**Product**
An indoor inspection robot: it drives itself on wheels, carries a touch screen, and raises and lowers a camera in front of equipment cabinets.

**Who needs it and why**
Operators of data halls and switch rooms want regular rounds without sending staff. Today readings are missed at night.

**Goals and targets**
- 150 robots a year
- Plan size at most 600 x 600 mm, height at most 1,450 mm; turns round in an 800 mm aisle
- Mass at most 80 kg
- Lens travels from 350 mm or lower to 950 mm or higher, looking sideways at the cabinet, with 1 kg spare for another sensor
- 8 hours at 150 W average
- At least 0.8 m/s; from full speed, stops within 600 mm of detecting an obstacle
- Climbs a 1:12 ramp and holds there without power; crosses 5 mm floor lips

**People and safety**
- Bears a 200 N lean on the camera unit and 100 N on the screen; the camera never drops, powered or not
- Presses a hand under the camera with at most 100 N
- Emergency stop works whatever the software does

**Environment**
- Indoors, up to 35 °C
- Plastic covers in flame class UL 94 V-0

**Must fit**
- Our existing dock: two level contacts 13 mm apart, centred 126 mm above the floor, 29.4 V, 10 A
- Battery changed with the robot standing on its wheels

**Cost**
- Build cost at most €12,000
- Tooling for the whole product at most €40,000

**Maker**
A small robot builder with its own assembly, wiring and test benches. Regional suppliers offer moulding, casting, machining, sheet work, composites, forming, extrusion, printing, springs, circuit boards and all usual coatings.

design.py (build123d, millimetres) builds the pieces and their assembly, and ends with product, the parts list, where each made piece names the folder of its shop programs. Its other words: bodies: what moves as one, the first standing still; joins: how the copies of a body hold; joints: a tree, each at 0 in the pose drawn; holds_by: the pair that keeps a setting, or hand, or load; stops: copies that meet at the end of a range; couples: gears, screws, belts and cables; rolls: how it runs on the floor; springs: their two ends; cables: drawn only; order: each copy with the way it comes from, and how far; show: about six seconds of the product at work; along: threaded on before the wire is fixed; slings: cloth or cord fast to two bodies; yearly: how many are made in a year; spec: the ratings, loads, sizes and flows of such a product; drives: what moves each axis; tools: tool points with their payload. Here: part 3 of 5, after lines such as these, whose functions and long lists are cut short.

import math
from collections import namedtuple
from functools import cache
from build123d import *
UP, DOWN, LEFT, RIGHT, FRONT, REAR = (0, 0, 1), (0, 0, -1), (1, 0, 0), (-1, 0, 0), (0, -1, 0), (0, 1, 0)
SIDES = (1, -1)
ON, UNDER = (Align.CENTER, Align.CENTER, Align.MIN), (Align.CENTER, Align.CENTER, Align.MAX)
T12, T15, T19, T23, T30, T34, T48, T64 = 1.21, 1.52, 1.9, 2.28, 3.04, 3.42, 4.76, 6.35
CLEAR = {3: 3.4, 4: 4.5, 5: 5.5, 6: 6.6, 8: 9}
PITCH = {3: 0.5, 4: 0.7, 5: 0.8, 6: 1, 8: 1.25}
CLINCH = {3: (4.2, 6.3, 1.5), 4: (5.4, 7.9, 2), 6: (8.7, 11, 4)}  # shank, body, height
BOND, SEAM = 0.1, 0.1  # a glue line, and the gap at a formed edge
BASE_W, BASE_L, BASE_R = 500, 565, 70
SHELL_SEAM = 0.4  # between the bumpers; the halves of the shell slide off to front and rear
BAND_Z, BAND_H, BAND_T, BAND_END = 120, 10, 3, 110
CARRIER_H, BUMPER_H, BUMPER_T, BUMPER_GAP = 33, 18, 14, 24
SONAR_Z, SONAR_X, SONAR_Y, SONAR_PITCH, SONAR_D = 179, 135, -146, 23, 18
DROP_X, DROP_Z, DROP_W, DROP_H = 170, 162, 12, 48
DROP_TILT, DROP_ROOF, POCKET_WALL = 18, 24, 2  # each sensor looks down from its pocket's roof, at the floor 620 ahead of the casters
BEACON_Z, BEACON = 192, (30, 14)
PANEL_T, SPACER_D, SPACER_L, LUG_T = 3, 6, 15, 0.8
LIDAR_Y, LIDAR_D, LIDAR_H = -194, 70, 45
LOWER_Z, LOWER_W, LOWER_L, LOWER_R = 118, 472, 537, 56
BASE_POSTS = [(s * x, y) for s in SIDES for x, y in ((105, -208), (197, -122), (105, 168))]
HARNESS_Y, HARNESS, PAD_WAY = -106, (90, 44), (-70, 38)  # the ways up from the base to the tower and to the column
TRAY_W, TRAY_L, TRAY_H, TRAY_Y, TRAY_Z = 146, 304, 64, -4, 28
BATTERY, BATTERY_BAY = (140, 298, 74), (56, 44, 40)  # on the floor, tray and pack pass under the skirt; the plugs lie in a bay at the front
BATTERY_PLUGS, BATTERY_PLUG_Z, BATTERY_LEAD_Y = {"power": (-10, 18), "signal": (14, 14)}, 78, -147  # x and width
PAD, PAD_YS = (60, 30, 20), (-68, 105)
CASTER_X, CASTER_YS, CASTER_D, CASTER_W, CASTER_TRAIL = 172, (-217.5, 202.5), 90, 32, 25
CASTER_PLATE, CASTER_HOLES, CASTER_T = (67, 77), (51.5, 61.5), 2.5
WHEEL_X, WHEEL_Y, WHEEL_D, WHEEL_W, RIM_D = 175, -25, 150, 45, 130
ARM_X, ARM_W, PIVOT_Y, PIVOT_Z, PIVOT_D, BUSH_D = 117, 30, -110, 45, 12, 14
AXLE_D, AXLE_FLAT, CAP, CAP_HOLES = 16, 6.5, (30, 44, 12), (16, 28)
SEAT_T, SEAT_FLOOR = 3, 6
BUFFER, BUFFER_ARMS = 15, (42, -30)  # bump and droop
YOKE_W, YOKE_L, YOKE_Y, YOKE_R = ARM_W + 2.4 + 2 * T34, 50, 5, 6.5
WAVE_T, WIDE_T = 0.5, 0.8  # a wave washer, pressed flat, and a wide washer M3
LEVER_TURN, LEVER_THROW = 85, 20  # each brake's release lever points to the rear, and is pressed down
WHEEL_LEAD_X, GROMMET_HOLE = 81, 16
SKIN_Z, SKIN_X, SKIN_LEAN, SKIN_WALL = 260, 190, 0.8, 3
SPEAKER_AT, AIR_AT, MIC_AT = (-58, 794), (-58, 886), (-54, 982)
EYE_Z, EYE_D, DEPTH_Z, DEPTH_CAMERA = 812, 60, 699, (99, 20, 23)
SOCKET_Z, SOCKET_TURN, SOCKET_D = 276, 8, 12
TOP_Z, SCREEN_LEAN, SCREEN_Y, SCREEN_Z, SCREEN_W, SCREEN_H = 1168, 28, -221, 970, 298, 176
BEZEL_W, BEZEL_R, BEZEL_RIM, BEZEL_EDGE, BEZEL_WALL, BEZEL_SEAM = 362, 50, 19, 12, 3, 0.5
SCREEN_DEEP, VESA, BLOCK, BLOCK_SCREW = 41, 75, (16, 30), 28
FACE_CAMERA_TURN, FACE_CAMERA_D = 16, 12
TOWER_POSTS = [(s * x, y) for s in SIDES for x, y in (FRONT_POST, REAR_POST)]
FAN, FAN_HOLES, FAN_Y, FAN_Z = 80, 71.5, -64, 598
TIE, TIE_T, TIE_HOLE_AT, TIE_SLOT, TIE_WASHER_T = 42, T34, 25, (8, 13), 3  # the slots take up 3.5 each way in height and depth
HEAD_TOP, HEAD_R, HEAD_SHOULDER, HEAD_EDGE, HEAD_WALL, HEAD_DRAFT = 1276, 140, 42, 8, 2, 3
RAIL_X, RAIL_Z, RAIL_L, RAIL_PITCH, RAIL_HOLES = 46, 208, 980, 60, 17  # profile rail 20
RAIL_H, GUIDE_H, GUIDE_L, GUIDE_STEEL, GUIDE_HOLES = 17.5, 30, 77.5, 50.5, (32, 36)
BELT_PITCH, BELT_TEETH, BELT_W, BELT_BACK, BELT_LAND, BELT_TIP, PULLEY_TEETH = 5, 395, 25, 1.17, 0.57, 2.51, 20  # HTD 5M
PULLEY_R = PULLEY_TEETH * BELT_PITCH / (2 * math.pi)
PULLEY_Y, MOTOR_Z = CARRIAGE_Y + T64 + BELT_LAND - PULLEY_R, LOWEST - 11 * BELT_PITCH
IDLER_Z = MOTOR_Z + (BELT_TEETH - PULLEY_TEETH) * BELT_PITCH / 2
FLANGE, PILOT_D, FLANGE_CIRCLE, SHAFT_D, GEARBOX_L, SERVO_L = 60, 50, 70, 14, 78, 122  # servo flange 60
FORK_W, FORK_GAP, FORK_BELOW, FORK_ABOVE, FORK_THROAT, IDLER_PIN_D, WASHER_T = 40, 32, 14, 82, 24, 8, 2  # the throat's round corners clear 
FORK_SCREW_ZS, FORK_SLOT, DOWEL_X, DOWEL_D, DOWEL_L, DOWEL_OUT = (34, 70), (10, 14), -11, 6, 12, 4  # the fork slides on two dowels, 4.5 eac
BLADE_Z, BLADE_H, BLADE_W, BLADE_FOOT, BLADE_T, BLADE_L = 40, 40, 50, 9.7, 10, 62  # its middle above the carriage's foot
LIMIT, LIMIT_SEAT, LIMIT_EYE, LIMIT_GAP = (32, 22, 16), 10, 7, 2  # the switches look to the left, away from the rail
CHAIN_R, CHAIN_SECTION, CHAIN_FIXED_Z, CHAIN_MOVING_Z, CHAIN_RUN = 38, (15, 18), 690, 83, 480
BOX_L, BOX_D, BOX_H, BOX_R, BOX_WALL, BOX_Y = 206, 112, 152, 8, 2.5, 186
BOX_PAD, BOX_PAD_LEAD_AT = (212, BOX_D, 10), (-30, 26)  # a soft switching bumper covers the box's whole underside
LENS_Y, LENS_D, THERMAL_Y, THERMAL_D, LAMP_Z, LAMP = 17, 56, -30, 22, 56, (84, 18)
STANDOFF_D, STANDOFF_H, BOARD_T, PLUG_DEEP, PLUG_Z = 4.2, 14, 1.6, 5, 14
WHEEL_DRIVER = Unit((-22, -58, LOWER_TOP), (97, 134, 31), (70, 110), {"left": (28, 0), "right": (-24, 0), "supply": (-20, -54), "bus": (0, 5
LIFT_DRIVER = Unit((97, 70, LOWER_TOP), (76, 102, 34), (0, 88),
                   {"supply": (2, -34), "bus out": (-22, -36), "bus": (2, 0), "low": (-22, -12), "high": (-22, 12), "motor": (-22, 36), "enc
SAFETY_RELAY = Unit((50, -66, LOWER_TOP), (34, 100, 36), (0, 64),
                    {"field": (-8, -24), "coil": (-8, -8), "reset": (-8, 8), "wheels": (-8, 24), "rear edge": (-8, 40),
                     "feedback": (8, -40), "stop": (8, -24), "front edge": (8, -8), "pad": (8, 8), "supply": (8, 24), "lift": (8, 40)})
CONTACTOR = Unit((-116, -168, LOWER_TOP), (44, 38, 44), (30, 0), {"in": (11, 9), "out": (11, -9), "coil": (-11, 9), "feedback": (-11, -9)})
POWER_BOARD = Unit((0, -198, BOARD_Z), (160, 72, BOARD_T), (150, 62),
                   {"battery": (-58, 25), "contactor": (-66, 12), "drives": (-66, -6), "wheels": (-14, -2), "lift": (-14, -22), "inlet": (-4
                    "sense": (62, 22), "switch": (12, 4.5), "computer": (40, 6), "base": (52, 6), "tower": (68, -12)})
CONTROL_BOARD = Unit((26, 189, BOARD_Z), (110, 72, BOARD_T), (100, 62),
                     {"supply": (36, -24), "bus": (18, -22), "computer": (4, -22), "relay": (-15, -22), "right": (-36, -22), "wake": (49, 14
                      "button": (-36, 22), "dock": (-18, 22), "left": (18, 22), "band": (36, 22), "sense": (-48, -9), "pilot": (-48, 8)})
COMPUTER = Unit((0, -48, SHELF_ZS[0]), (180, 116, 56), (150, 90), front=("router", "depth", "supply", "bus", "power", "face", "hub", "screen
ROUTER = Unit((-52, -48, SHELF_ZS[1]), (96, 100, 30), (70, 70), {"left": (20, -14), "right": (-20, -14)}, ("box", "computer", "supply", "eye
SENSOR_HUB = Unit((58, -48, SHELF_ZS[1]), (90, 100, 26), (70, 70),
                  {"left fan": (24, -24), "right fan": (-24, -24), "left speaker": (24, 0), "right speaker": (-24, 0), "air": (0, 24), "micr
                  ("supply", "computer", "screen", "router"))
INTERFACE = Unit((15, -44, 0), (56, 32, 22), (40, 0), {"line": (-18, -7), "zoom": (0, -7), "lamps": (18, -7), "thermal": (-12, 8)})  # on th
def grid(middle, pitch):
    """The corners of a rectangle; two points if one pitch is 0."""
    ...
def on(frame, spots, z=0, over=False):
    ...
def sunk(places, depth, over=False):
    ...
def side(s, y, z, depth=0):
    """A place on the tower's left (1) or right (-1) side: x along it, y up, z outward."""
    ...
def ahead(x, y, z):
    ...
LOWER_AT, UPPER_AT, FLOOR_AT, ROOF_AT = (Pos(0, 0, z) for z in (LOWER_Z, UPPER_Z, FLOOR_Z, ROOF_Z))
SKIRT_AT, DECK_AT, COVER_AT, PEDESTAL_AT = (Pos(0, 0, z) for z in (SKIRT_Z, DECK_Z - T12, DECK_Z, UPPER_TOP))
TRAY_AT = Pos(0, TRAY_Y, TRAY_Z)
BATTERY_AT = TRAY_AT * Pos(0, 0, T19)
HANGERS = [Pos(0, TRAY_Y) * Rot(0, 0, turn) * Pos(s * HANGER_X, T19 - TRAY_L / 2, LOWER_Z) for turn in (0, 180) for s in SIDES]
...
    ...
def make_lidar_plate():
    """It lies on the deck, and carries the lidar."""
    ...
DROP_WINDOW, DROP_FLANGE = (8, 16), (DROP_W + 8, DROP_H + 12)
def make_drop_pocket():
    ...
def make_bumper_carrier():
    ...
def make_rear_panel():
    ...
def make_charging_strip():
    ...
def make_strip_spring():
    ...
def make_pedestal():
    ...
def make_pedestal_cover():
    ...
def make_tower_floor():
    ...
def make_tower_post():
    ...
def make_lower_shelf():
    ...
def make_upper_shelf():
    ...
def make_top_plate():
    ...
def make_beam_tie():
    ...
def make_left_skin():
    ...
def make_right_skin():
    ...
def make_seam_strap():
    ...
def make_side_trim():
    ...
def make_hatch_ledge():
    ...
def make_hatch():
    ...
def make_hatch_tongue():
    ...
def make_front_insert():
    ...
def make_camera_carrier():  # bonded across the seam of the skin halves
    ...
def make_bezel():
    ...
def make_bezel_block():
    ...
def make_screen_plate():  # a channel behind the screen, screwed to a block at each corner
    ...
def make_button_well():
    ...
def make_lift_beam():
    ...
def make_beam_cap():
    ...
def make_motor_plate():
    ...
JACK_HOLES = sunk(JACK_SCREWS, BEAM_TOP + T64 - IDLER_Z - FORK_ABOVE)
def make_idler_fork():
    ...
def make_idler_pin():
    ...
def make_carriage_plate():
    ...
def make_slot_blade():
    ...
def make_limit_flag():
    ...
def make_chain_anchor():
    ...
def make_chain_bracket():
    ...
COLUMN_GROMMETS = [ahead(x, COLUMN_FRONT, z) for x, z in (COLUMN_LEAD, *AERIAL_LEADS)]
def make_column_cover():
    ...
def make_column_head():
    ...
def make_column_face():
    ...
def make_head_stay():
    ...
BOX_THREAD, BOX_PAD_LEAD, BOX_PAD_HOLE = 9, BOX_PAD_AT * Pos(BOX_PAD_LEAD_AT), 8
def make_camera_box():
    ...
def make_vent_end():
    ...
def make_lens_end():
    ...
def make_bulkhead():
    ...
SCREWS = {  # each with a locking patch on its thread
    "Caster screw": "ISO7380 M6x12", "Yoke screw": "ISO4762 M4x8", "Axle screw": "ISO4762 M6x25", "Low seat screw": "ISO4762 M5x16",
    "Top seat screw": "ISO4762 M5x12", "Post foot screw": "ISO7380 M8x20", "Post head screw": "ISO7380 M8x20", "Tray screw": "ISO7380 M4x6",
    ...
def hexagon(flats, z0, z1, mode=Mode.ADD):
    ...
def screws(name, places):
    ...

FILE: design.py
def ring(outside, inside, z0, z1):
    with BuildPart() as part:
        disc(outside, z0, z1)
        disc(inside, z0, z1, mode=Mode.SUBTRACT)
    return part.part


@cache
def make_nut(d, flats, high):
    with BuildPart() as nut:
        hexagon(flats, 0, high)
        disc(d, 0, high, mode=Mode.SUBTRACT)
    return nut.part


@cache
def make_clinch_nut(d):
    shank, body, high = CLINCH[d]
    with BuildPart() as nut:
        revolved((d / 2, -0.9), (shank / 2, -0.9), (shank / 2, 0), (body / 2, 0), (body / 2, high), (d / 2, high))
    return nut.part


def make_stud():
    with BuildPart() as stud:
        disc(3, 0, 10)
    return stud.part


def make_insert():
    return ring(5, 4, -6, 0)


def make_rivet_nut():
    """Drawn as it is before setting"""
    with BuildPart() as nut:
        revolved((2, -10), (3, -10), (3, 0), (4.5, 0), (4.5, 1), (2, 1))
    return nut.part


def make_grommet(wall):
    r, bore = GROMMET_HOLE / 2, GROMMET_HOLE / 2 - 2
    with BuildPart() as grommet:
        revolved((bore, 1.5), (r + 1, 1.5), (r + 2, 0), (r, 0), (r, -wall), (r + 2, -wall), (r + 1, -wall - 1.5), (bore, -wall - 1.5))
    return grommet.part


def make_washer():
    return ring(15, 5.3, 0, WASHER_T)


def make_tie_washer():
    return ring(17, 6.4, 0, TIE_WASHER_T)


def make_wide_washer():
    return ring(9, 3.2, 0, WIDE_T)


def make_spacer():
    return ring(SPACER_D, 3.2, 0, SPACER_L)


LUG_RING, LUG_HOLE, LUG_NECK, LUG_BARREL, LUG_SLEEVE = 6.6, 3.2, 5.5, (4, 4.8), (4.9, 10.5)  # barrel and sleeve: across, long


def make_lug():
    d, long = LUG_BARREL
    with BuildPart() as lug:
        disc(LUG_RING, 0, LUG_T)
        block((0, LUG_NECK - 0.2), (-1.7, 1.7), (0, LUG_T))
        disc(LUG_HOLE, 0, LUG_T, mode=Mode.SUBTRACT)
        with BuildSketch(Plane.YZ.offset(LUG_NECK - LUG_T)), Locations((0, d / 2)):
            Circle(d / 2)
            Circle(d / 2 - LUG_T, mode=Mode.SUBTRACT)
        extrude(amount=long)
    return lug.part


def make_lug_sleeve():
    with BuildPart() as sleeve:
        with BuildSketch(Plane.YZ.offset(LUG_NECK)), Locations((0, LUG_BARREL[0] / 2)):
            Circle(LUG_SLEEVE[0] / 2)
            Circle(LUG_BARREL[0] / 2 + 0.03, mode=Mode.SUBTRACT)
        extrude(amount=LUG_SLEEVE[1])
        fillet(sleeve.edges().group_by(Axis.X)[-1].sort_by(SortBy.RADIUS)[-1], 0.2)
    return sleeve.part


def make_dowel():
    r = DOWEL_D / 2
    with BuildPart() as dowel:
        revolved((0, 0), (r - 0.6, 0), (r, 0.6), (r, DOWEL_L - 0.6), (r - 0.6, DOWEL_L), (0, DOWEL_L))
    return dowel.part


def make_crown_screw():
    with BuildPart() as knob:
        disc(14, 0, 6)
        fillet(knob.edges().group_by(Axis.Z)[-1], 2)
        disc(3, -6, 0)
    return knob.part


def make_wave_washer():
    return ring(9, 4.3, 0, WAVE_T)


def make_lug_washer():
    return ring(7, 3.2, 0, WAVE_T)


def make_clip(groove, outside, t):
    with BuildPart() as clip:
        disc(outside, 0, t)
        disc(groove, 0, t, mode=Mode.SUBTRACT)
        block((0, outside), (-0.42 * groove, 0.42 * groove), (0, t), Mode.SUBTRACT)
    return clip.part


def make_slot_nut():
    with BuildPart() as nut:
        with BuildSketch(Plane.YZ):
            Polygon((-8, 0), (-8, -2.4), (-6.2, -4.2), (6.2, -4.2), (8, -2.4), (8, 0), align=None)
        extrude(amount=3.9, both=True)
        Box(7.8, 7.8, 1.6, align=ON)
        disc(5, -5, 2, mode=Mode.SUBTRACT)
    return nut.part


def make_standoff():
    return ring(STANDOFF_D, 3, 0, STANDOFF_H)


def make_bush():
    with BuildPart() as bush:
        revolved((PIVOT_D / 2, -11), (BUSH_D / 2 - 0.2, -11), (BUSH_D / 2, -10.4), (BUSH_D / 2, 0), (10, 0), (10, 1), (PIVOT_D / 2, 1))
    return bush.part


def make_buffer():
    with BuildPart() as buffer:
        disc(BUFFER, 0, BUFFER)
        disc(4, -4.5, 0)
    return buffer.part


# ---------------------------------------------------------------- bought units: wheels
CASTER_AXLE = Pos(0, CASTER_TRAIL, CASTER_D / 2 - LOWER_Z) * Rot(0, 90, 0)


def make_caster_plate():
    with BuildPart() as plate:
        pad(CASTER_PLATE, 6, -CASTER_T, 0)
        disc(CLEAR[6], -CASTER_T, 0, grid((0, 0), CASTER_HOLES), Mode.SUBTRACT)
        revolved((0, -CASTER_T), (23, -CASTER_T), (20, -6.5), (5, -6.5), (5, -14.2), (8, -14.2), (6, -16.5), (0, -16.5))  # upper race and king pin
    return plate.part


def make_caster_fork():
    half, top, axle = CASTER_W / 2 + 2 + CASTER_T, -11.5, CASTER_D / 2 - LOWER_Z
    with BuildPart() as fork:
        fold((0, 0, 0), LEFT, [(half, axle - 12), (half, top), (-half, top), (-half, axle - 12)], CASTER_T, 4, 100)
        with BuildSketch(Plane.YZ):
            Polygon((-25, top), (-25, top - 12), (CASTER_TRAIL - 10, axle - 4), (CASTER_TRAIL + 11, axle), (28, top), align=None)
            with Locations((CASTER_TRAIL, axle)):
                Circle(11.5)
        extrude(amount=half, both=True, mode=Mode.INTERSECT)
        revolved((0, top), (25, top), (22, -6.7), (0, -6.7))  # lower race
        disc(10.2, -15, 0, mode=Mode.SUBTRACT)
        with Locations(CASTER_AXLE):
            Cylinder(4, 2 * half)
            for s in SIDES:
                with Locations((0, 0, s * (half + 2))):
                    Cylinder(6.5, 4)
    return fork.part


def make_caster_wheel():
    half, rim = CASTER_W / 2, CASTER_D / 2 - 7
    with BuildPart() as wheel:
        revolved((4.05, -half - 1.8), (10, -half - 1.8), (12, 2 - half), (rim - 3, 2 - half), (rim, -half), (rim, half), (rim - 3, half - 2), (12, half - 2), (10, half + 1.8), (4.05, half + 1.8))
        with PolarLocations(20, 4), Locations((0, 0), (9, 0)):
            Cylinder(2, CASTER_W, mode=Mode.SUBTRACT)
    return wheel.part


def tyre(outside, inside, width, edge):
    with BuildPart() as tread:
        Cylinder(outside / 2, width)
        fillet(tread.edges().filter_by(GeomType.CIRCLE), edge)
        Cylinder(inside / 2, width, mode=Mode.SUBTRACT)
    return tread.part


def make_caster_tyre():
    return tyre(CASTER_D, CASTER_D - 14, CASTER_W, 4)


def make_tyre():
    return tyre(WHEEL_D, RIM_D, WHEEL_W, 6)


# The hub motor's z points outward and its x down
STATOR_D, STATOR_ZS, STATOR_TEETH, MAGNETS, HUB_BEARING = 105, (-13, 9), 27, 30, (35, 10)
STATOR_ROOT, ROTOR_D = STATOR_D / 2 - 13, 117  # the magnets line a steel ring that carries their flux
BRAKE_D, BRAKE_ZS, DISC_ZS, DISC_BOSS = 84, (-41.5, -24.5), (-30, -27), 30
LEVER_L, LEVER_W, LEVER_ZS, LEVER_RING, LEVER_GRIP = 100, 14, (-37, -34), (68, 56), 10
AXLE_END, AXLE_COLLAR = ARM_X - ARM_W / 2 - WHEEL_X, ARM_X + ARM_W / 2 - WHEEL_X


def make_hub_stator():
    with BuildPart() as stator:
        revolved((4.5, AXLE_END), (AXLE_D / 2 - 0.5, AXLE_END), (AXLE_D / 2, AXLE_END + 0.5), (AXLE_D / 2, AXLE_COLLAR), (11, AXLE_COLLAR), (11, -19.6), (AXLE_D / 2, -19.6), (AXLE_D / 2, -9),
                 (14, -9), (14, -4), (36, -4), (36, STATOR_ZS[0]), (STATOR_ROOT, STATOR_ZS[0]), (STATOR_ROOT, STATOR_ZS[1]), (36, STATOR_ZS[1]), (36, 0), (14, 0), (14, 4), (AXLE_D / 2, 4), (AXLE_D / 2, 14), (0, 14), (0, -6), (4.5, -6))
        block((AXLE_FLAT, 9), (-9, 9), (AXLE_END, AXLE_COLLAR), Mode.SUBTRACT)
        with Locations((0, 0, STATOR_ZS[0])), PolarLocations(STATOR_D / 2 - 7, STATOR_TEETH):
            Box(14, 6, STATOR_ZS[1] - STATOR_ZS[0], align=ON)
    return stator.part


def make_hub_winding():
    with BuildPart() as winding:
        for z in (STATOR_ZS[0] - 4, STATOR_ZS[1]):
            add(ring(STATOR_D - 5, 83, z, z + 4))
        with Locations((0, 0, STATOR_ZS[0])), PolarLocations(STATOR_D / 2 - 7, STATOR_TEETH, 180 / STATOR_TEETH):
            Box(8, 3.6, STATOR_ZS[1] - STATOR_ZS[0], align=ON)
    return winding.part


def make_hub_encoder():
    return ring(70, 44, -5.6, -4)


def make_hub_magnets():
    with BuildPart() as magnets:
        add(ring(ROTOR_D, STATOR_D + 1.4, *STATOR_ZS))
        with PolarLocations(STATOR_D / 2 + 1, MAGNETS):
            Box(3.6, 1.2, 40, mode=Mode.SUBTRACT)
    return magnets.part


def make_hub_shell():
    half, bore, seat = WHEEL_W / 2, ROTOR_D / 2, HUB_BEARING[0] / 2
    with BuildPart() as shell:
        revolved((bore, 3 - half), (RIM_D / 2, 3 - half), (RIM_D / 2, half), (54, half), (52, 18), (10, 18), (10, 21.5), (0, 21.5), (0, 15), (14, 15), (14, 14.2),
                 (seat, 14.2), (seat, 4.2), (21, 4.2), (21, 14.5), (bore, 14.5))
        with Locations((0, 0, 19)), PolarLocations(22, 5):
            Box(36, 5, 2.5, align=ON)
        add(ring(84, 76, 19, 21.5))
    return shell.part


def make_hub_cap():
    return ring(103, 20, 18, 19)


def make_hub_cover():
    half, seat = WHEEL_W / 2, HUB_BEARING[0] / 2
    with BuildPart() as cover:
        revolved((11.2, -half), (RIM_D / 2, -half), (RIM_D / 2, 3 - half), (21, 3 - half), (21, -9.5), (seat, -9.5), (seat, 3 - half), (13, 3 - half), (13, 2 - half), (11.2, 2 - half))
        add(ring(DISC_BOSS, 22.4, DISC_ZS[0], -half))
        with Locations((0, 0, -half - 1.6)), PolarLocations(RIM_D / 2 - 3.5, 6):  # its screws
            Cylinder(2.8, 1.6, align=ON)
    return cover.part


def make_hub_brake():
    with BuildPart() as brake:
        add(ring(BRAKE_D, 22, BRAKE_ZS[0], DISC_ZS[0] - 0.2))
        add(ring(BRAKE_D, DISC_BOSS + 6, DISC_ZS[1] + 0.2, BRAKE_ZS[1]))
        with Locations((0, 0, BRAKE_ZS[0])), PolarLocations(BRAKE_D / 2 - 4, 3, 60):
            Cylinder(3, BRAKE_ZS[1] - BRAKE_ZS[0], align=ON)
        low, high = LEVER_ZS[0] - 0.1, LEVER_ZS[1] + 0.1
        add(ring(LEVER_RING[0] + 0.2, LEVER_RING[1] - 0.1, low, high), mode=Mode.SUBTRACT)
        with Locations((0, 0, low)), PolarLocations(BRAKE_D / 2, 3, -LEVER_THROW / 2, LEVER_THROW, endpoint=True):  # the lever's gate
            Box(22, LEVER_W, high - low, align=ON, mode=Mode.SUBTRACT)
    return brake.part


def make_brake_lever():
    """Pressed down into its detent, its ramp ring holds the brake's springs off the disc; the grip is reached behind the wheel, under the skirt"""
    with BuildPart() as lever:
        add(ring(*LEVER_RING, *LEVER_ZS))
        block((LEVER_RING[1] / 2 + 1, LEVER_L), (-LEVER_W / 2, LEVER_W / 2), LEVER_ZS)
        disc(LEVER_W, *LEVER_ZS, [(LEVER_L, 0)])
        disc(LEVER_GRIP, LEVER_ZS[1], WHEEL_W / 2, [(LEVER_L, 0)])
        fillet(lever.edges().group_by(Axis.Z)[-1], 2)
    return lever.part


def make_hub_brake_disc():
    return ring(BRAKE_D - 16, DISC_BOSS, *DISC_ZS)


def make_hub_bearing():
    with BuildPart() as bearing:
        add(ring(HUB_BEARING[0], AXLE_D + 0.04, 0, HUB_BEARING[1]))
        for z in (0, HUB_BEARING[1] - 0.5):
            add(ring(30, 21, z, z + 0.5), mode=Mode.SUBTRACT)
    return bearing.part


# ---------------------------------------------------------------- bought units: lift
def make_rail():
    with BuildPart() as rail:
        Box(20, RAIL_L, RAIL_H, align=ON)
        for s in SIDES:
            block((s * 7.3, s * 10), (-RAIL_L, RAIL_L), (7, 12), Mode.SUBTRACT)
        disc(6, 0, RAIL_H, RAIL_SPOTS, Mode.SUBTRACT)
        disc(9.5, RAIL_H - 8.5, RAIL_H, RAIL_SPOTS, Mode.SUBTRACT)
    return rail.part


def make_guide_block():
    with BuildPart() as guide:
        block((-22, 22), (-GUIDE_STEEL / 2, GUIDE_STEEL / 2), (4.6, GUIDE_H))
        block((-21.5, 21.5), (-GUIDE_L / 2, GUIDE_L / 2), (4.6, GUIDE_H - 1))
        block((-7.35, 7.35), (-50, 50), (0, RAIL_H + 0.05), Mode.SUBTRACT)
        for zs in ((0, 7.05), (11.95, RAIL_H + 0.05)):
            block((-10.05, 10.05), (-50, 50), zs, Mode.SUBTRACT)
        disc(5, GUIDE_H - 6.5, GUIDE_H, grid((0, 0), GUIDE_HOLES), Mode.SUBTRACT)
    return guide.part


def make_gearbox():
    with BuildPart() as gearbox:
        pad((FLANGE, FLANGE), 4, -16, 0)
        disc(FLANGE - 1, 20 - GEARBOX_L, -16)
        pad((FLANGE, FLANGE), 4, -GEARBOX_L, 20 - GEARBOX_L)
        disc(PILOT_D - 0.03, 0, 3)
        disc(5, -12, 0, FLANGE_HOLES, Mode.SUBTRACT)
        disc(17.06, -30, 3, mode=Mode.SUBTRACT)
        disc(40.2, -30, -20, mode=Mode.SUBTRACT)
    return gearbox.part


def make_lift_servo():
    with BuildPart() as servo:
        Box(FLANGE, FLANGE, SERVO_L - 22, align=UNDER)
        chamfer(servo.edges().filter_by(Axis.Z), 7)
        pad((FLANGE, FLANGE), 4, -8, 0)
        disc(54, -SERVO_L, 22 - SERVO_L)  # encoder, behind the brake
        for z in (-30, -86):  # sockets for power and brake, and for the encoder
            block((FLANGE / 2 - 1, FLANGE / 2 + 8), (-8, 8), (z - 9, z + 9))
    return servo.part


def make_lift_shaft():
    with BuildPart() as shaft:
        revolved((0, -29.9), (20, -29.9), (20, -20.1), (8.5, -20.1), (8.5, 7.35), (SHAFT_D / 2, 7.35), (SHAFT_D / 2, 39.5), (SHAFT_D / 2 - 0.5, 40), (0, 40))
        block((0, SHAFT_D / 2 + 2), (-2.5, 2.5), (8.5, 36))  # key 5 x 5
    return shaft.part


def toothed_wheel():
    with BuildPart() as wheel:
        Cylinder(PULLEY_R - BELT_LAND, BELT_W + 2)
        with PolarLocations(PULLEY_R - BELT_LAND, PULLEY_TEETH, 180 / PULLEY_TEETH):
            Box(4.3, 3.2, BELT_W + 2, mode=Mode.SUBTRACT)
        for z in (-BELT_W / 2 - 2.5, BELT_W / 2 + 1):
            disc(36, z, z + 1.5)
    return wheel.part


def make_drive_pulley():
    with BuildPart() as pulley:
        add(toothed_wheel())
        disc(27, -23, -15)
        disc(SHAFT_D, -23, 15, mode=Mode.SUBTRACT)
        block((0, SHAFT_D / 2 + 2.3), (-2.5, 2.5), (-23, 15), Mode.SUBTRACT)
        drill([SET_SCREW_AT], 4, 5)
    return pulley.part


SET_SCREW_AT = Pos(SHAFT_D / 2 + 7, 0, -19) * Rot(0, 90, 0)


def make_set_screw():
    with BuildPart() as screw:
        disc(4, -5, 0)
        hexagon(2, -2, 0, Mode.SUBTRACT)
    return screw.part


def make_idler_wheel():
    with BuildPart() as idler:
        add(toothed_wheel())
        disc(13, -15, 15, mode=Mode.SUBTRACT)
        for s in SIDES:  # the balls' races
            disc(14.1, s * 12.5 - 2.5, s * 12.5 + 2.5, mode=Mode.SUBTRACT)
    return idler.part


def make_idler_core():
    with BuildPart() as core:
        disc(11, -FORK_GAP / 2, FORK_GAP / 2)
        for s in SIDES:  # two sealed bearings 688
            disc(14.04, s * 12.5 - 2.45, s * 12.5 + 2.45)
        disc(IDLER_PIN_D, -FORK_GAP / 2, FORK_GAP / 2, mode=Mode.SUBTRACT)
    return core.part


def belt_point(s, out):
    """The point s along the pitch line from the drive pulley's rear, and out beyond it."""
    run, turn, r = IDLER_Z - MOTOR_Z, math.pi * PULLEY_R, PULLEY_R + out
    way, s = (1, s) if s < run + turn else (-1, s - run - turn)
    a = max(s - run, 0) / PULLEY_R
    return way * r * math.cos(a), run / 2 + way * (min(s, run) - run / 2 + r * math.sin(a))


def make_belt():
    # Its two ends butt under the slot blade, and are drawn as one
    tooth = [(-1.5, -BELT_LAND), (-0.8, -BELT_TIP), (0.8, -BELT_TIP), (1.5, -BELT_LAND)]
    inside = [belt_point((k + 0.5) * BELT_PITCH + u, out) for k in range(BELT_TEETH) for u, out in tooth]
    with BuildSketch() as back:
        with Locations((0, (IDLER_Z - MOTOR_Z) / 2)):
            SlotCenterToCenter(IDLER_Z - MOTOR_Z, 2 * (PULLEY_R + BELT_BACK), rotation=90)
    with BuildPart() as belt:
        extrude(Face(back.wire(), [Wire.make_polygon([(x, y, 0) for x, y in inside])]), amount=BELT_W / 2, both=True)
    return belt.part


def make_limit_switch():
    with BuildPart() as switch:
        pad(LIMIT[:2], 1.5, 0, LIMIT[2] - 0.5)
        disc(16, 0, LIMIT[2], [(LIMIT_EYE, 0)])  # the sensing face
        disc(CLEAR[4], 0, LIMIT_SEAT, LIMIT_HOLES, Mode.SUBTRACT)
        disc(8, LIMIT_SEAT, LIMIT[2], LIMIT_HOLES, Mode.SUBTRACT)
    return switch.part


CHAIN_BOW = (CHAIN_RUN + CHAIN_FOOT) / 2


def make_drag_chain():
    half, wide = CHAIN_SECTION[0] / 2, CHAIN_SECTION[1]
    with BuildLine() as line:
        Line((-CHAIN_R, 20), (-CHAIN_R, CHAIN_BOW))
        ThreePointArc((-CHAIN_R, CHAIN_BOW), (0, CHAIN_BOW + CHAIN_R), (CHAIN_R, CHAIN_BOW))
        Line((CHAIN_R, CHAIN_BOW), (CHAIN_R, CHAIN_FOOT + 20))
    with BuildPart() as chain:
        for z in (0.5, wide - 1.5):  # side links
            with BuildSketch(Plane.XY.offset(z)):
                trace(line.wire(), 2 * half)
            extrude(amount=1.5, dir=UP)
        links = int(line.wire().length / 20)
        for k in range(links + 1):  # cross bars
            at = 0.012 + 0.976 * k / links
            with Locations(Location(Plane(line.wire() @ at, line.wire() % at, UP))), Locations((0, half - 0.9, 0.5), (0, 0.9 - half, 0.5)):
                Box(9, 1.4, wide - 0.5, align=ON)
        disc(5, 0, wide, [(-CHAIN_R, 26), (CHAIN_R, CHAIN_FOOT + 26)], Mode.SUBTRACT)
    return chain.part


def make_chain_end():
    half, wide = CHAIN_SECTION[0] / 2, CHAIN_SECTION[1]
    with BuildPart() as end:
        block((-half, half), (-8, 8), (0, wide + 0.5))
        block((1.6 - half, half - 1.6), (-8, 8), (6.5, wide - 1.5), Mode.SUBTRACT)
        disc(4, 0, 6.5, mode=Mode.SUBTRACT)
        for z, pin in ((2, 0.5), (wide - 3, wide - 1.5)):  # tongues, whose pins sit in the first link's eyes
            block((2 - half, half - 2), (5, 18), (z, z + 1.5))
            disc(5, pin, pin + 1.5, [(0, 14)])
    return end.part


# ---------------------------------------------------------------- bought units: electrics
def socket_x(unit, name):
    return (unit.front.index(name) - (len(unit.front) - 1) / 2) * (unit.size[0] - 6) / len(unit.front)


def sockets(unit):
    """Keyed sockets in a case's top and front."""
    high, front = unit.size[2], -unit.size[1] / 2
    for size in ((12, 9), (2, 12)) * bool(unit.top):
        pad(size, 0.5, high - PLUG_DEEP, high, unit.top.values(), Mode.SUBTRACT)
    for name in unit.front:
        x = socket_x(unit, name)
        block((x - 7, x + 7), (front, front + PLUG_DEEP), (PLUG_Z - 4, PLUG_Z + 4), Mode.SUBTRACT)
        block((x - 1, x + 1), (front, front + PLUG_DEEP), (PLUG_Z, PLUG_Z + 5.5), Mode.SUBTRACT)


def unit_case(unit, fins=0):
    """A case that is screwed on from below."""
    with BuildPart() as case:
        pad(unit.size[:2], 4, 0, unit.size[2])
        if fins:
            with Locations((0, 0, unit.size[2])), GridLocations(8, 0, fins, 1):
                Box(5, unit.size[1], 12, align=UNDER, mode=Mode.SUBTRACT)
        sockets(unit)
        disc(4, 0, 8, grid((0, 0), unit.holes), Mode.SUBTRACT)
    return case.part


def make_wheel_driver():
    return unit_case(WHEEL_DRIVER)


def make_lift_driver():
    return unit_case(LIFT_DRIVER)


def make_safety_relay():
    return unit_case(SAFETY_RELAY)


def make_contactor():
    return unit_case(CONTACTOR)


def make_computer():
    return unit_case(COMPUTER, 21)


def make_router():
    return unit_case(ROUTER)


def make_sensor_hub():
    return unit_case(SENSOR_HUB)


def make_camera_interface():
    return unit_case(INTERFACE)


def make_battery():
    wall = BATTERY_BAY[1] - BATTERY[1] / 2
    with BuildPart() as battery:
        pad(BATTERY[:2], 5, 0, BATTERY[2])
        chamfer(battery.edges().group_by(Axis.Z)[0], 2.5)
        block((-BATTERY_BAY[0] / 2, BATTERY_BAY[0] / 2), (-BATTERY[1], wall), (BATTERY[2] - BATTERY_BAY[2], BATTERY[2]), Mode.SUBTRACT)
        for x, wide in BATTERY_PLUGS.values():
            pad((wide, 9), 2, -PLUG_DEEP, 0, mode=Mode.SUBTRACT, plane=Plane(ahead(x, wall, BATTERY_PLUG_Z - TRAY_Z - T19)))
    return battery.part


def make_lidar():
    r = LIDAR_D / 2
    with BuildPart() as lidar:
        revolved((0, 0), (r, 0), (r, 14), (r - 3, 16), (r - 6, LIDAR_H - 9), (r - 5, LIDAR_H - 8), (r - 5, LIDAR_H - 2), (r - 7, LIDAR_H), (0, LIDAR_H))
        disc(3, 0, 7, LIDAR_HOLES, Mode.SUBTRACT)
    return lidar.part


def make_sonar():
    eyes = grid((0, 0), (SONAR_PITCH, 0))
    with BuildPart() as sonar:
        pad((2 * SONAR_PITCH + 2, 22), 3, -14, 0)
        disc(SONAR_D, 0, T12 + 2, eyes)
        disc(SONAR_D - 6, T12 + 1, T12 + 2, eyes, Mode.SUBTRACT)
    return sonar.part


def make_sonar_ring():
    with BuildPart() as nut:
        revolved((SONAR_D / 2, 0), (11.3, 0), (11.3, 1.6), (10, 2.8), (6.5, 2.8), (6.5, 2.05), (SONAR_D / 2, 2.05))
    return nut.part


def window_unit(window, body, through):
    """A case behind a wall, with a window that reaches through it."""
    with BuildPart() as unit:
        pad(body[:2], 2, -body[2], -BOND)
        pad(window, 3, -BOND, through)
    return unit.part


def make_drop_sensor():
    return window_unit(DROP_WINDOW, (DROP_W + 4, DROP_ROOF - 4, 10), POCKET_WALL)


def make_dock_receiver():
    return window_unit(BEACON, (BEACON[0] + 10, BEACON[1] + 6, 12), PANEL_T + T12)


def make_lamp_bar():
    return window_unit(LAMP, (LAMP[0] + 4, LAMP[1] + 3, 9), T30 + 1)


def make_box_pad():
    with BuildPart() as mat:
        pad(BOX_PAD[:2], 4, BOND, BOX_PAD[2])
        fillet(mat.edges().group_by(Axis.Z)[-1], 3)
        disc(BOX_PAD_HOLE - 0.4, -BOX_WALL - 2, BOND, [BOX_PAD_LEAD_AT])  # a moulded outlet leads its wires through the box's floor
        disc(3.4, -BOX_WALL - 2, BOND, [BOX_PAD_LEAD_AT], Mode.SUBTRACT)
    return mat.part


def make_light_band():
    with BuildPart() as band:
        extrude(half_ring(BOND, BAND_T - BOND, SHELL_SEAM), amount=BAND_H, dir=UP)
    return band.part


def make_rear_light_band():
    x, y = BASE_W / 2 + BAND_T, BASE_L / 2 + BAND_T
    with BuildPart() as band:
        extrude(bent([(x, SHELL_SEAM / 2), (x, y), (BAND_END, y)], BAND_T - BOND, BASE_R + BOND), amount=BAND_H, dir=UP)
    return band.part


def make_safety_edge():
    with BuildPart() as edge:
        extrude(half_ring(T15 + BOND, BUMPER_T, BUMPER_GAP), amount=BUMPER_H, dir=UP)
        outside = [e for e in edge.edges() if abs(e.center().X) > BASE_W / 2 + BUMPER_T or e.center().Y < -BASE_L / 2 - BUMPER_T or e.geom_type == GeomType.CIRCLE and e.radius > BASE_R + BUMPER_T]
        fillet([e for e in outside if e.length > BUMPER_H + 1], 4)
    return edge.part


def panel_part(flange, high, d, length, dish=0):
    """A round fitting: a flange on the panel, and a body through it."""
    with BuildPart() as part:
        revolved((0, -length), (d / 2, -length), (d / 2, 0), (flange / 2, 0), (flange / 2, high - 1), (flange / 2 - 1, high), (0, high))
        if dish:
            disc(dish, high - 1, high, mode=Mode.SUBTRACT)
    return part.part


def make_power_button():
    return panel_part(29, 5, 25, 26, 21)


def make_reset_button():
    return panel_part(22, 2.5, 19, 26, 14)


def make_charge_inlet():
    return panel_part(19, 9, 16, 12, 12)


def make_service_socket():
    with BuildPart() as socket:
        add(panel_part(17, 2, SOCKET_D, 14, 9))
        revolved((0, -8), (SOCKET_D / 2, -8), (SOCKET_D / 2 + 0.6, -3.9), (0, -3.9))  # barb behind the skin
    return socket.part


def make_face_camera():
    return panel_part(16, 1.5, FACE_CAMERA_D - BOND, 14, 10)


def make_aerial():
    with BuildPart() as aerial:
        revolved((0, -9), (5, -9), (5, 0), (13, 0), (13, 3), (9, 6), (6.5, 6), (6.5, 12), (5, 14), (0, 14))
    return aerial.part


def make_rocker():
    with BuildPart() as rocker:
        pad((13, 19.2), 0.3, -16, 0)
        pad((15, 21), 1, 0, 2)
        with BuildSketch(Plane.YZ):
            Polygon((-7.5, 2), (7.5, 2), (7.5, 6.5), (0, 3.5), (-7.5, 3), align=None)
        extrude(amount=5, both=True)
        with BuildSketch(Plane.YZ):  # barbs behind the panel
            Polygon((-10.2, -2.1), (-9.5, -9), (9.5, -9), (10.2, -2.1), align=None)
        extrude(amount=3, both=True)
    return rocker.part


STOP_D, STOP_BODY_L, STOP_COLLAR, STOP_COLLAR_H, STOP_STEM, STOP_NUT_ZS, STOP_DEEP = 16, 9.5, 20, 5, 13, (-6, -2), 28
STOP_HEAD, STOP_HEAD_H, STOP_RISE, STOP_TRAVEL = 30, 14, 27, 4


def make_emergency_stop_body():
    with BuildPart() as body:
        disc(STOP_COLLAR, 0, STOP_COLLAR_H)
        fillet(body.edges().group_by(Axis.Z)[-1], 1.2)
        disc(STOP_D, -STOP_BODY_L, 0)
        disc(STOP_STEM + 0.3, STOP_COLLAR_H - 1 - STOP_TRAVEL, STOP_COLLAR_H, mode=Mode.SUBTRACT)  # the head's stem slides here
    return body.part


def make_emergency_stop_head():
    with BuildPart() as head:
        disc(STOP_HEAD, STOP_RISE - STOP_HEAD_H, STOP_RISE)
        fillet(head.edges(), 2)
        with PolarLocations(STOP_HEAD / 2 + 2, 12):  # flutes, to twist it by
            Cylinder(3, STOP_RISE, align=ON, mode=Mode.SUBTRACT)
        disc(STOP_STEM, STOP_COLLAR_H - 1, STOP_RISE - STOP_HEAD_H)
    return head.part


def make_emergency_stop_nut():
    with BuildPart() as nut:
        add(ring(STOP_COLLAR, STOP_D, *STOP_NUT_ZS))
        with PolarLocations(STOP_COLLAR / 2, 12):
            Cylinder(1, STOP_BODY_L, align=UNDER, mode=Mode.SUBTRACT)
    return nut.part


def make_emergency_stop_contacts():
    with BuildPart() as contacts:
        pad((STOP_COLLAR, STOP_COLLAR), 2, -STOP_BODY_L - 6, -STOP_BODY_L)  # coupling on the body's end
        with Locations((0, 0, -STOP_DEEP)):
            with GridLocations(8.8, 0, 2, 1):
                Box(8.5, 17.8, STOP_DEEP - STOP_BODY_L - 6, align=ON)
            with GridLocations(8.8, 13.3, 2, 2):  # solder tabs
                Box(2.8, 0.5, 6, align=UNDER)
    return contacts.part


def make_screen():
    with BuildPart() as screen:
        pad((SCREEN_W + 16, SCREEN_H + 16), 4, -17, -BEZEL_WALL - BOND)
        pad((220, 130), 8, -SCREEN_DEEP, -17)
        disc(4, -SCREEN_DEEP, 8 - SCREEN_DEEP, VESA_HOLES, Mode.SUBTRACT)
    return screen.part


def make_screen_glass():
    with BuildPart() as glass:
        pad((SCREEN_W, SCREEN_H), 2, -BEZEL_WALL - BOND, 0)
    return glass.part


def make_front_camera():
    with BuildPart() as camera:
        revolved((0, 0), (22, 0), (22, 10), (EYE_D / 2, 12), (EYE_D / 2, 25), (EYE_D / 2 - 2, 28), (22, 28), (20, 25), (13, 24), (13, 22), (0, 22))
        disc(3, 0, 7, EYE_HOLES, Mode.SUBTRACT)
    return camera.part


def make_lens():
    with BuildPart() as lens:
        with BuildSketch(Plane.XZ):
            with BuildLine():
                Polyline((0, 4), (0, 0), (13, 0), (13, 1))
                RadiusArc((13, 1), (0, 4), -30)
            make_face()
        revolve(axis=Axis.Z)
    return lens.part


def make_depth_camera():
    with BuildPart() as camera:
        pad(DEPTH_CAMERA[:2], 4, 0, DEPTH_CAMERA[2])
        disc(10, DEPTH_CAMERA[2] - 1.5, DEPTH_CAMERA[2], [(-22, 0), (0, 0), (22, 0)], Mode.SUBTRACT)
        disc(3, 0, 7, DEPTH_HOLES, Mode.SUBTRACT)
    return camera.part


ZOOM_L = BOX_L / 2 + T30 + BLADE_T / 2 + 7


def make_zoom_camera():
    with BuildPart() as camera:
        pad((50, 50), 4, 0, 80)
        revolved((0, 80), (24, 80), (24, 98), (LENS_D / 2, 100), (LENS_D / 2, ZOOM_L), (24, ZOOM_L), (13, ZOOM_L - 4), (13, ZOOM_L - 6), (0, ZOOM_L - 6))
        disc(3, 0, 7, ZOOM_HOLES, Mode.SUBTRACT)
    return camera.part

def make_thermal_camera():
    with BuildPart() as camera:
        pad((28, 42), 3, -30, 0)
        disc(THERMAL_D, 0, T30)
        disc(THERMAL_D - 6, T30 - 1.5, T30, mode=Mode.SUBTRACT)
        disc(3, -7, 0, THERMAL_HOLES, Mode.SUBTRACT)
    return camera.part


def make_fan():
    with BuildPart() as fan:
        pad((FAN, FAN), 4, -25, 0)
        disc(FAN - 4, -25, 0, mode=Mode.SUBTRACT)
        disc(32, -24, 0)
        with Locations((0, 0, -3)), PolarLocations(27, 4):
            Box(24, 3, 3, align=ON)
        with Locations((0, 0, -14)), PolarLocations(25.5, 7), Locations(Rot(40, 0, 0)):
            Box(22, 18, 1.2)
        disc(4, -25, 0, grid((0, 0), (FAN_HOLES, FAN_HOLES)), Mode.SUBTRACT)
    return fan.part


def make_speaker():
    with BuildPart() as speaker:
        revolved((0, -17), (14.5, -17), (14.5, -9), (22.5, -9), (33, -2), (33, 0), (30, 0), (10, -6), (0, -4))
    return speaker.part


def sensor_case(size, mouth):
    with BuildPart() as case:
        pad(size[:2], 3, -size[2], 0)
        pad(mouth, 3, -3, 0, mode=Mode.SUBTRACT)
    return case.part


def make_air_sensor():
    return sensor_case((88, 52, 19), (76, 40))


def make_microphone():
    return sensor_case((62, 62, 14), (54, 54))


if __name__ == "__main__":
    def many(places, shape):
        return [p * shape for p in places]

    assembly = Compound(children=[
        LOWER_AT * make_lower_plate(),  # Lower plate-1
        UPPER_AT * make_upper_plate(),  # Upper plate-1
        *many(on(LOWER_AT, BASE_POSTS, T48), make_base_post()),  # Base post
        *many(on(LOWER_AT, [(s * WHEEL_LEAD_X, WHEEL_Y) for s in SIDES], T48) + on(UPPER_AT, [PAD_WAY], T48), make_grommet(T48)),  # Plate grommet
        TRAY_AT * make_battery_tray(),  # Battery tray-1
        BATTERY_AT * make_battery(),  # Battery-1
        *many(HANGERS, make_battery_hanger()),  # Battery hanger
        *many(on(LOWER_AT, [(0, y) for y in PAD_YS], -PAD[2]), make_battery_pad()),  # Battery pad
        *many(CASTER_NUTS, make_clinch_nut(6)),  # Caster nut
        *many(CASTERS, make_caster_plate()),  # Caster plate
        *many(CASTERS, make_caster_fork()),  # Caster fork
        *many([c * CASTER_AXLE for c in CASTERS], make_caster_wheel()),  # Caster wheel
        *many([c * CASTER_AXLE for c in CASTERS], make_caster_tyre()),  # Caster tyre
        *many(YOKES, make_pivot_yoke()),  # Pivot yoke
        *many(YOKE_CHEEKS, make_yoke_cheek()),  # Yoke cheek
        *many(sunk(YOKE_SCREWS, WAVE_T), make_wave_washer()),  # Yoke washer
        *many(sunk(HANGER_SCREWS, WAVE_T), make_wave_washer()),  # Hanger washer
        *many(ARMS, make_swing_arm()),  # Swing arm
        *many(AXLE_CAPS, make_axle_cap()),  # Axle cap
        *many(BUSHES, make_bush()),  # Bush
        *many(PIVOT_PINS, make_pivot_pin()),  # Pivot pin
        *many(sunk(PIVOT_PINS, YOKE_W + 1.35), make_clip(10, 20, 1.2)),  # Pivot clip
        *many(LOW_SEATS + TOP_SEATS, make_spring_seat()),  # Spring seat
        *many(sunk(LOW_SEATS, -SEAT_T), make_spring()),  # Spring
        *many(ARM_BUFFERS + LIFT_BUFFERS, make_buffer()),  # Buffer
        *many(WHEELS, make_hub_stator()),  # Hub stator
        *many(WHEELS, make_hub_winding()),  # Hub winding
        *many(WHEELS, make_hub_encoder()),  # Hub encoder
        *many(WHEELS, make_hub_magnets()),  # Hub magnets
        *many(WHEELS, make_hub_shell()),  # Hub shell
        *many(WHEELS, make_hub_cap()),  # Hub cap
        *many(WHEELS, make_hub_cover()),  # Hub cover
        *many(BRAKES, make_hub_brake()),  # Hub brake
        *many(LEVERS, make_brake_lever()),  # Brake lever
        *many(WHEELS, make_hub_brake_disc()),  # Hub brake disc
        *many([w * Pos(0, 0, z) for w in WHEELS for z in (-19.5, 4.2)], make_hub_bearing()),  # Hub bearing
        *many(WHEELS, make_tyre()),  # Tyre
        Pos(WHEEL_DRIVER.at) * make_wheel_driver(),  # Wheel driver-1
        Pos(LIFT_DRIVER.at) * make_lift_driver(),  # Lift driver-1
        Pos(SAFETY_RELAY.at) * make_safety_relay(),  # Safety relay-1
        Pos(CONTACTOR.at) * make_contactor(),  # Contactor-1
        LIDS[0] * make_power_lid(),  # Power lid-1
        LIDS[1] * make_control_lid(),  # Control lid-1
        *many(STANDOFFS, make_standoff()),  # Standoff
        Pos(POWER_BOARD.at) * make_power_board(),  # Power board-1
        Pos(CONTROL_BOARD.at) * make_control_board(),  # Control board-1
        LIDAR_AT * make_lidar(),  # Lidar-1
        LIDAR_PLATE_AT * make_lidar_plate(),  # Lidar plate-1
        *many(BRACKETS, make_skirt_bracket()),  # Skirt bracket
        *many(sunk(BRACKET_SCREWS, WASHER_T), make_washer()),  # Bracket washer
        SKIRT_AT * make_skirt(),  # Skirt-1
        DECK_AT * make_deck(),  # Deck-1
        SKIRT_AT * make_rear_skirt(),  # Rear skirt-1
        DECK_AT * make_rear_deck(),  # Rear deck-1
        *many(DECK_NUTS, make_clinch_nut(3)),  # Deck nut
        *many(BUMPERS, make_bumper_carrier()),  # Bumper carrier
        *many(BUMPERS, make_safety_edge()),  # Safety edge
        Pos(0, 0, BAND_Z) * make_light_band(),  # Light band-1
        *many(REAR_BANDS, make_rear_light_band()),  # Rear light band
        *many(SONARS, make_sonar()),  # Sonar
        *many(SONAR_EYES, make_sonar_ring()),  # Sonar ring
        *many(DROP_POCKETS, make_drop_pocket()),  # Drop pocket
        *many(DROP_SENSORS, make_drop_sensor()),  # Drop sensor
        PANEL_AT * make_rear_panel(),  # Rear panel-1
        *many(PANEL_STUDS, make_stud()),  # Panel stud
        *many(sunk(PANEL_STUDS, -T12 - PANEL_T), make_nut(3, 5.5, 2.4)),  # Panel nut
        *many(STRIPS, make_charging_strip()),  # Charging strip
        *many(SPACERS, make_spacer()),  # Strip spacer
        *many(SPACERS, make_strip_spring()),  # Strip spring
        *many(STRIP_WASHERS, make_wide_washer()),  # Strip washer
        *many(LUGS, make_lug()),  # Strip lug
        *many(LUGS, make_lug_sleeve()),  # Lug sleeve
        *many(sunk(LUGS, -LUG_T), make_lug_washer()),  # Lug washer
        ROCKER_AT * make_rocker(),  # Main switch-1
        INLET_AT * make_charge_inlet(),  # Charge inlet-1
        *many(sunk([INLET_AT], 2, True), make_nut(16, 19, 3)),  # Inlet nut
        POWER_BUTTON_AT * make_power_button(),  # Power button-1
        *many(sunk([POWER_BUTTON_AT], 2, True), make_nut(25, 29, 3)),  # Power button nut
        BEACON_AT * make_dock_receiver(),  # Dock receiver-1
        PEDESTAL_AT * make_pedestal(),  # Pedestal-1
        *many(PEDESTAL_NUTS, make_clinch_nut(6)),  # Pedestal nut
        *many(COVER_NUTS, make_clinch_nut(4)),  # Cover nut
        COVER_AT * make_pedestal_cover(),  # Pedestal cover-1
        FLOOR_AT * make_tower_floor(),  # Tower floor-1
        *many(on(FLOOR_AT, TOWER_POSTS, T48), make_tower_post()),  # Tower post
        SHELVES[0] * make_lower_shelf(),  # Lower shelf-1
        SHELVES[1] * make_upper_shelf(),  # Upper shelf-1
        *many(SLOT_NUTS, make_slot_nut()),  # Slot nut
        *many(SHELF_NUTS, make_clinch_nut(4)),  # Shelf nut
        Pos(COMPUTER.at) * make_computer(),  # Computer-1
        Pos(ROUTER.at) * make_router(),  # Router-1
        Pos(SENSOR_HUB.at) * make_sensor_hub(),  # Sensor hub-1
        *many(FANS, make_fan()),  # Fan
        ROOF_AT * make_top_plate(),  # Top plate-1
        *many(TIE_NUTS, make_clinch_nut(6)),  # Tie nut
        TIE_AT * make_beam_tie(),  # Beam tie-1
        *many(sunk(TIE_SCREWS + TIE_FOOT_SCREWS, TIE_WASHER_T), make_tie_washer()),  # Tie washer
        Pos() * make_left_skin(),  # Left skin-1
        Pos() * make_right_skin(),  # Right skin-1
        Pos() * make_seam_strap(),  # Seam strap-1
        *many(TRIMS, make_side_trim()),  # Side trim
        *many(LEDGES, make_hatch_ledge()),  # Hatch ledge
        *many(HATCH_NUTS, make_clinch_nut(4)),  # Hatch nut
        *many(HATCHES, make_hatch()),  # Hatch
        *many(TONGUES, make_hatch_tongue()),  # Hatch tongue
        Pos() * make_front_insert(),  # Front insert-1
        CAMERA_CARRIER_AT * make_camera_carrier(),  # Camera carrier-1
        EYE_AT * make_front_camera(),  # Front camera-1
        EYE_AT * Pos(0, 0, 22) * make_lens(),  # Front lens-1
        CAMERA_CARRIER_AT * make_depth_camera(),  # Depth camera-1
        *many(SPEAKERS, make_speaker()),  # Speaker
        side(-1, *AIR_AT, SKIN_WALL + BOND) * make_air_sensor(),  # Air sensor-1
        side(-1, *MIC_AT, SKIN_WALL + BOND) * make_microphone(),  # Microphone-1
        SOCKET_AT * make_service_socket(),  # Service socket-1
        BEZEL_AT * make_bezel(),  # Bezel-1
        *many(BLOCKS, make_bezel_block()),  # Bezel block
        *many(BLOCK_INSERTS + PLATE_INSERTS, make_insert()),  # Insert
        SCREEN_AT * make_screen(),  # Screen-1
        SCREEN_AT * make_screen_glass(),  # Screen glass-1
        SCREEN_PLATE_AT * make_screen_plate(),  # Screen plate-1
        FACE_CAMERA_AT * make_face_camera(),  # Face camera-1
        BUTTON_WELL_AT * make_button_well(),  # Button well-1
        STOP_AT * make_emergency_stop_body(),  # Stop body-1
        STOP_AT * make_emergency_stop_head(),  # Stop head-1
        STOP_AT * Pos(0, 0, -3 - STOP_NUT_ZS[1]) * make_emergency_stop_nut(),  # Stop nut-1
        STOP_AT * make_emergency_stop_contacts(),  # Stop contacts-1
        RESET_AT * make_reset_button(),  # Reset button-1
        *many(sunk([RESET_AT], 3 + BEZEL_WALL, True), make_nut(19, 22, 3)),  # Reset nut
        BEAM_AT * make_lift_beam(),  # Lift beam-1
        BEAM_CAP_AT * make_beam_cap(),  # Beam cap-1
        RAIL_AT * make_rail(),  # Rail-1
        *many(GUIDES, make_guide_block()),  # Guide block
        CARRIAGE_AT * make_carriage_plate(),  # Carriage plate-1
        BLADE_AT * make_slot_blade(),  # Slot blade-1
        MOTOR_AT * make_motor_plate(),  # Motor plate-1
        MOTOR_AT * make_gearbox(),  # Gearbox-1
        MOTOR_AT * Pos(0, 0, -GEARBOX_L) * make_lift_servo(),  # Lift servo-1
        MOTOR_AT * make_lift_shaft(),  # Lift shaft-1
        PULLEY_AT * make_drive_pulley(),  # Drive pulley-1
        PULLEY_AT * SET_SCREW_AT * make_set_screw(),  # Set screw-1
        FORK_AT * make_idler_fork(),  # Idler fork-1
        *many(sunk(DOWELS, DOWEL_L - DOWEL_OUT), make_dowel()),  # Fork dowel
        IDLER_AT * Rot(0, 0, 180 / PULLEY_TEETH) * make_idler_wheel(),  # Idler wheel-1
        IDLER_AT * make_idler_core(),  # Idler core-1
        IDLER_AT * Pos(0, 0, FORK_W / 2) * make_idler_pin(),  # Idler pin-1
        IDLER_AT * Pos(0, 0, -FORK_W / 2 - 0.8) * make_clip(6, 12, 0.7),  # Idler clip-1
        *many(sunk(FORK_SCREWS, WASHER_T), make_washer()),  # Fork washer
        *many(JACK_HOLES, make_nut(5, 8, 4.7)),  # Jam nut
        PULLEY_AT * make_belt(),  # Belt-1
        *many(LIMITS, make_limit_switch()),  # Limit switch
        FLAG_AT * make_limit_flag(),  # Limit flag-1
        *many(sunk(FLAG_SCREWS, WAVE_T), make_wave_washer()),  # Flag washer
        ANCHOR_AT * make_chain_anchor(),  # Chain anchor-1
        CHAIN_BRACKET_AT * make_chain_bracket(),  # Chain bracket-1
        CHAIN_AT * make_drag_chain(),  # Drag chain-1
        *many(CHAIN_ENDS, make_chain_end()),  # Chain end
        COLUMN_AT * make_column_cover(),  # Column cover-1
        FACE_AT * make_column_face(),  # Column face-1
        *many(FACE_NUTS, make_clinch_nut(3)),  # Face nut
        *many(COLUMN_GROMMETS, make_grommet(T19)),  # Column grommet
        HEAD_AT * make_column_head(),  # Column head-1
        STAY_AT * make_head_stay(),  # Head stay-1
        *many(STAY_NUTS, make_clinch_nut(3)),  # Stay nut
        CROWN_SCREW * make_crown_screw(),  # Crown screw-1
        *many(AERIALS, make_aerial()),  # Aerial
        *many(sunk(AERIALS, HEAD_WALL, True), make_nut(10, 14, 3)),  # Aerial nut
        BOX_AT * make_camera_box(),  # Camera box-1
        *many(MOUNT_NUTS, make_rivet_nut()),  # Rivet nut
        VENT_END_AT * make_vent_end(),  # Vent end-1
        LENS_END_AT * make_lens_end(),  # Lens end-1
        BULKHEAD_AT * make_bulkhead(),  # Bulkhead-1
        ZOOM_AT * make_zoom_camera(),  # Zoom camera-1
        ZOOM_AT * Pos(0, 0, ZOOM_L - 6) * make_lens(),  # Zoom lens-1
        *many(sunk(ZOOM_SCREWS, WIDE_T), make_wide_washer()),  # Zoom washer
        THERMAL_AT * make_thermal_camera(),  # Thermal camera-1
        *many(LAMPS, make_lamp_bar()),  # Lamp bar
        INTERFACE_AT * make_camera_interface(),  # Camera interface-1
        BOX_PAD_AT * make_box_pad(),  # Box pad-1
        *screws("Caster screw", CASTER_SCREWS),  # Caster screw
        *screws("Yoke screw", YOKE_SCREWS),  # Yoke screw
        *screws("Axle screw", AXLE_SCREWS),  # Axle screw
        *screws("Low seat screw", LOW_SEAT_SCREWS),  # Low seat screw
        *screws("Top seat screw", TOP_SEAT_SCREWS),  # Top seat screw
        *screws("Post foot screw", POST_FOOT_SCREWS),  # Post foot screw
        *screws("Post head screw", POST_HEAD_SCREWS),  # Post head screw
        *screws("Tray screw", TRAY_SCREWS),  # Tray screw
        *screws("Unit screw", UNIT_SCREWS),  # Unit screw
        *screws("Board screw", BOARD_SCREWS),  # Board screw
        *screws("Lidar screw", LIDAR_SCREWS),  # Lidar screw
        *screws("Skirt screw", SKIRT_SCREWS),  # Skirt screw
        *screws("Strip screw", STRIP_SCREWS),  # Strip screw
        *screws("Pedestal screw", PEDESTAL_SCREWS),  # Pedestal screw
        *screws("Cover screw", COVER_SCREWS),  # Cover screw
        *screws("Floor screw", FLOOR_SCREWS),  # Floor screw
        *screws("Tower foot screw", TOWER_FOOT_SCREWS),  # Tower foot screw
        *screws("Tower head screw", TOWER_HEAD_SCREWS),  # Tower head screw
        *screws("Shelf screw", SHELF_SCREWS),  # Shelf screw
        *screws("Shelf unit screw", SHELF_UNIT_SCREWS),  # Shelf unit screw
        *screws("Fan screw", FAN_SCREWS),  # Fan screw
        *screws("Ledge screw", LEDGE_SCREWS),  # Ledge screw
        *screws("Hatch screw", HATCH_SCREWS),  # Hatch screw
        *screws("Bezel screw", BEZEL_SCREWS),  # Bezel screw
        *screws("Screen screw", SCREEN_SCREWS),  # Screen screw
        *screws("Carrier screw", CARRIER_SCREWS),  # Carrier screw

        *screws("Beam foot screw", BEAM_FOOT_SCREWS),  # Beam foot screw
        *screws("Beam cap screw", BEAM_CAP_SCREWS),  # Beam cap screw
        *screws("Rail screw", RAIL_SCREWS),  # Rail screw
        *screws("Guide screw", GUIDE_SCREWS),  # Guide screw
        *screws("Gearbox screw", GEARBOX_SCREWS),  # Gearbox screw
        *screws("Motor plate screw", MOTOR_PLATE_SCREWS),  # Motor plate screw
        *screws("Fork screw", FORK_SCREWS),  # Fork screw
        *screws("Jack screw", JACK_SCREWS),  # Jack screw
        *screws("Blade screw", BLADE_SCREWS),  # Blade screw
        *screws("Limit screw", LIMIT_SCREWS),  # Limit screw
        *screws("Anchor screw", ANCHOR_SCREWS),  # Anchor screw
        *screws("Chain foot screw", CHAIN_SCREWS[:1]),  # Chain foot screw
        *screws("Chain head screw", CHAIN_SCREWS[1:]),  # Chain head screw
        *screws("Column screw", COLUMN_SCREWS),  # Column screw
        *screws("Tie screw", TIE_SCREWS),  # Tie screw
        *screws("Edge screw", EDGE_SCREWS),  # Edge screw
        *screws("Head screw", HEAD_SCREWS),  # Head screw
        *screws("Stay screw", STAY_SCREWS),  # Stay screw
        *screws("End screw", END_SCREWS),  # End screw
        *screws("Zoom screw", ZOOM_SCREWS),  # Zoom screw
        *screws("Thermal screw", THERMAL_SCREWS),  # Thermal screw
        *screws("Box screw", BOX_SCREWS),  # Box screw
        *screws("Bulkhead screw", BULKHEAD_SCREWS),  # Bulkhead screw
        *screws("Lid screw", LID_SCREWS),  # Lid screw
        *screws("Tie foot screw", TIE_FOOT_SCREWS),  # Tie foot screw
        *screws("Hanger screw", HANGER_SCREWS),  # Hanger screw
        *screws("Bracket screw", BRACKET_SCREWS),  # Bracket screw
        *screws("Lidar plate screw", LIDAR_PLATE_SCREWS),  # Lidar plate screw
        *screws("Lug screw", LUG_SCREWS),  # Lug screw
        *screws("Interface screw", INTERFACE_SCREWS),  # Interface screw
        *screws("Flag screw", FLAG_SCREWS),  # Flag screw
        *screws("Chain bracket screw", CHAIN_BRACKET_SCREWS),  # Chain bracket screw
    ])


def copies(name, *numbers):
    return [f"{name}-{k}" for k in numbers or (1,)]


def first(name, count, start=1):
    return copies(name, *range(start, start + count))


def put(names, way=UP, travel=80, **more):
    return {"put": [names] if isinstance(names, str) else names, "from": list(way), "travel": travel, **more}


def group(name, start, *steps):
    return {"group": name, "steps": [{"put": [start] if isinstance(start, str) else start}, *steps]}


def along(name, places, only=None, travel=None):
    """The steps in which these copies go in along their own axes."""
    ways = {}
    for k, p in enumerate(places, 1):
        if only is None or k in only:
            ways.setdefault(tuple(round(v, 5) + 0 for v in p.z_axis.direction), []).append(f"{name}-{k}")
    return [put(names, way, travel or int(SCREWS[name].split("x")[1]) + 3) for way, names in ways.items()]


def out(place, way=1):
    return tuple(way * v for v in place.z_axis.direction)


def made(material, finish, **more):
    return {"material": material, "finish": finish, **more}


def bought(name, material, finish, grams, *threads, **more):
    return {"bought": name, "material": material, "finish": finish, "grams": grams, **({"threads": sum(threads, [])} if threads else {}), **more}


def thread(d, z0, z1, spots=((0, 0),), male=False, pitch=None):
    return [{"male": male, "d": d, "pitch": pitch or PITCH[d], "from": [x, y, z0], "to": [x, y, z1]} for x, y in spots]


def feet(unit):
    return thread(4, 0, 8, grid((0, 0), unit.holes))


STEEL, STRONG_STEEL, SHEET_STEEL = "mild steel S235", "structural steel S355", "steel DC01"
ALU, SHEET_ALU, EXTRUDED = "aluminium 6061-T6", "aluminium 5052-H32", "aluminium 6063-T6"
DARK, WHITE, BLACK = "#2e2f31 paint", "#f0f0f3 paint", "#1b1b1c paint"
MADE = {
    "Lower plate": made(STEEL, BLACK), "Upper plate": made(STEEL, BLACK), "Base post": made(EXTRUDED, "aluminium"),
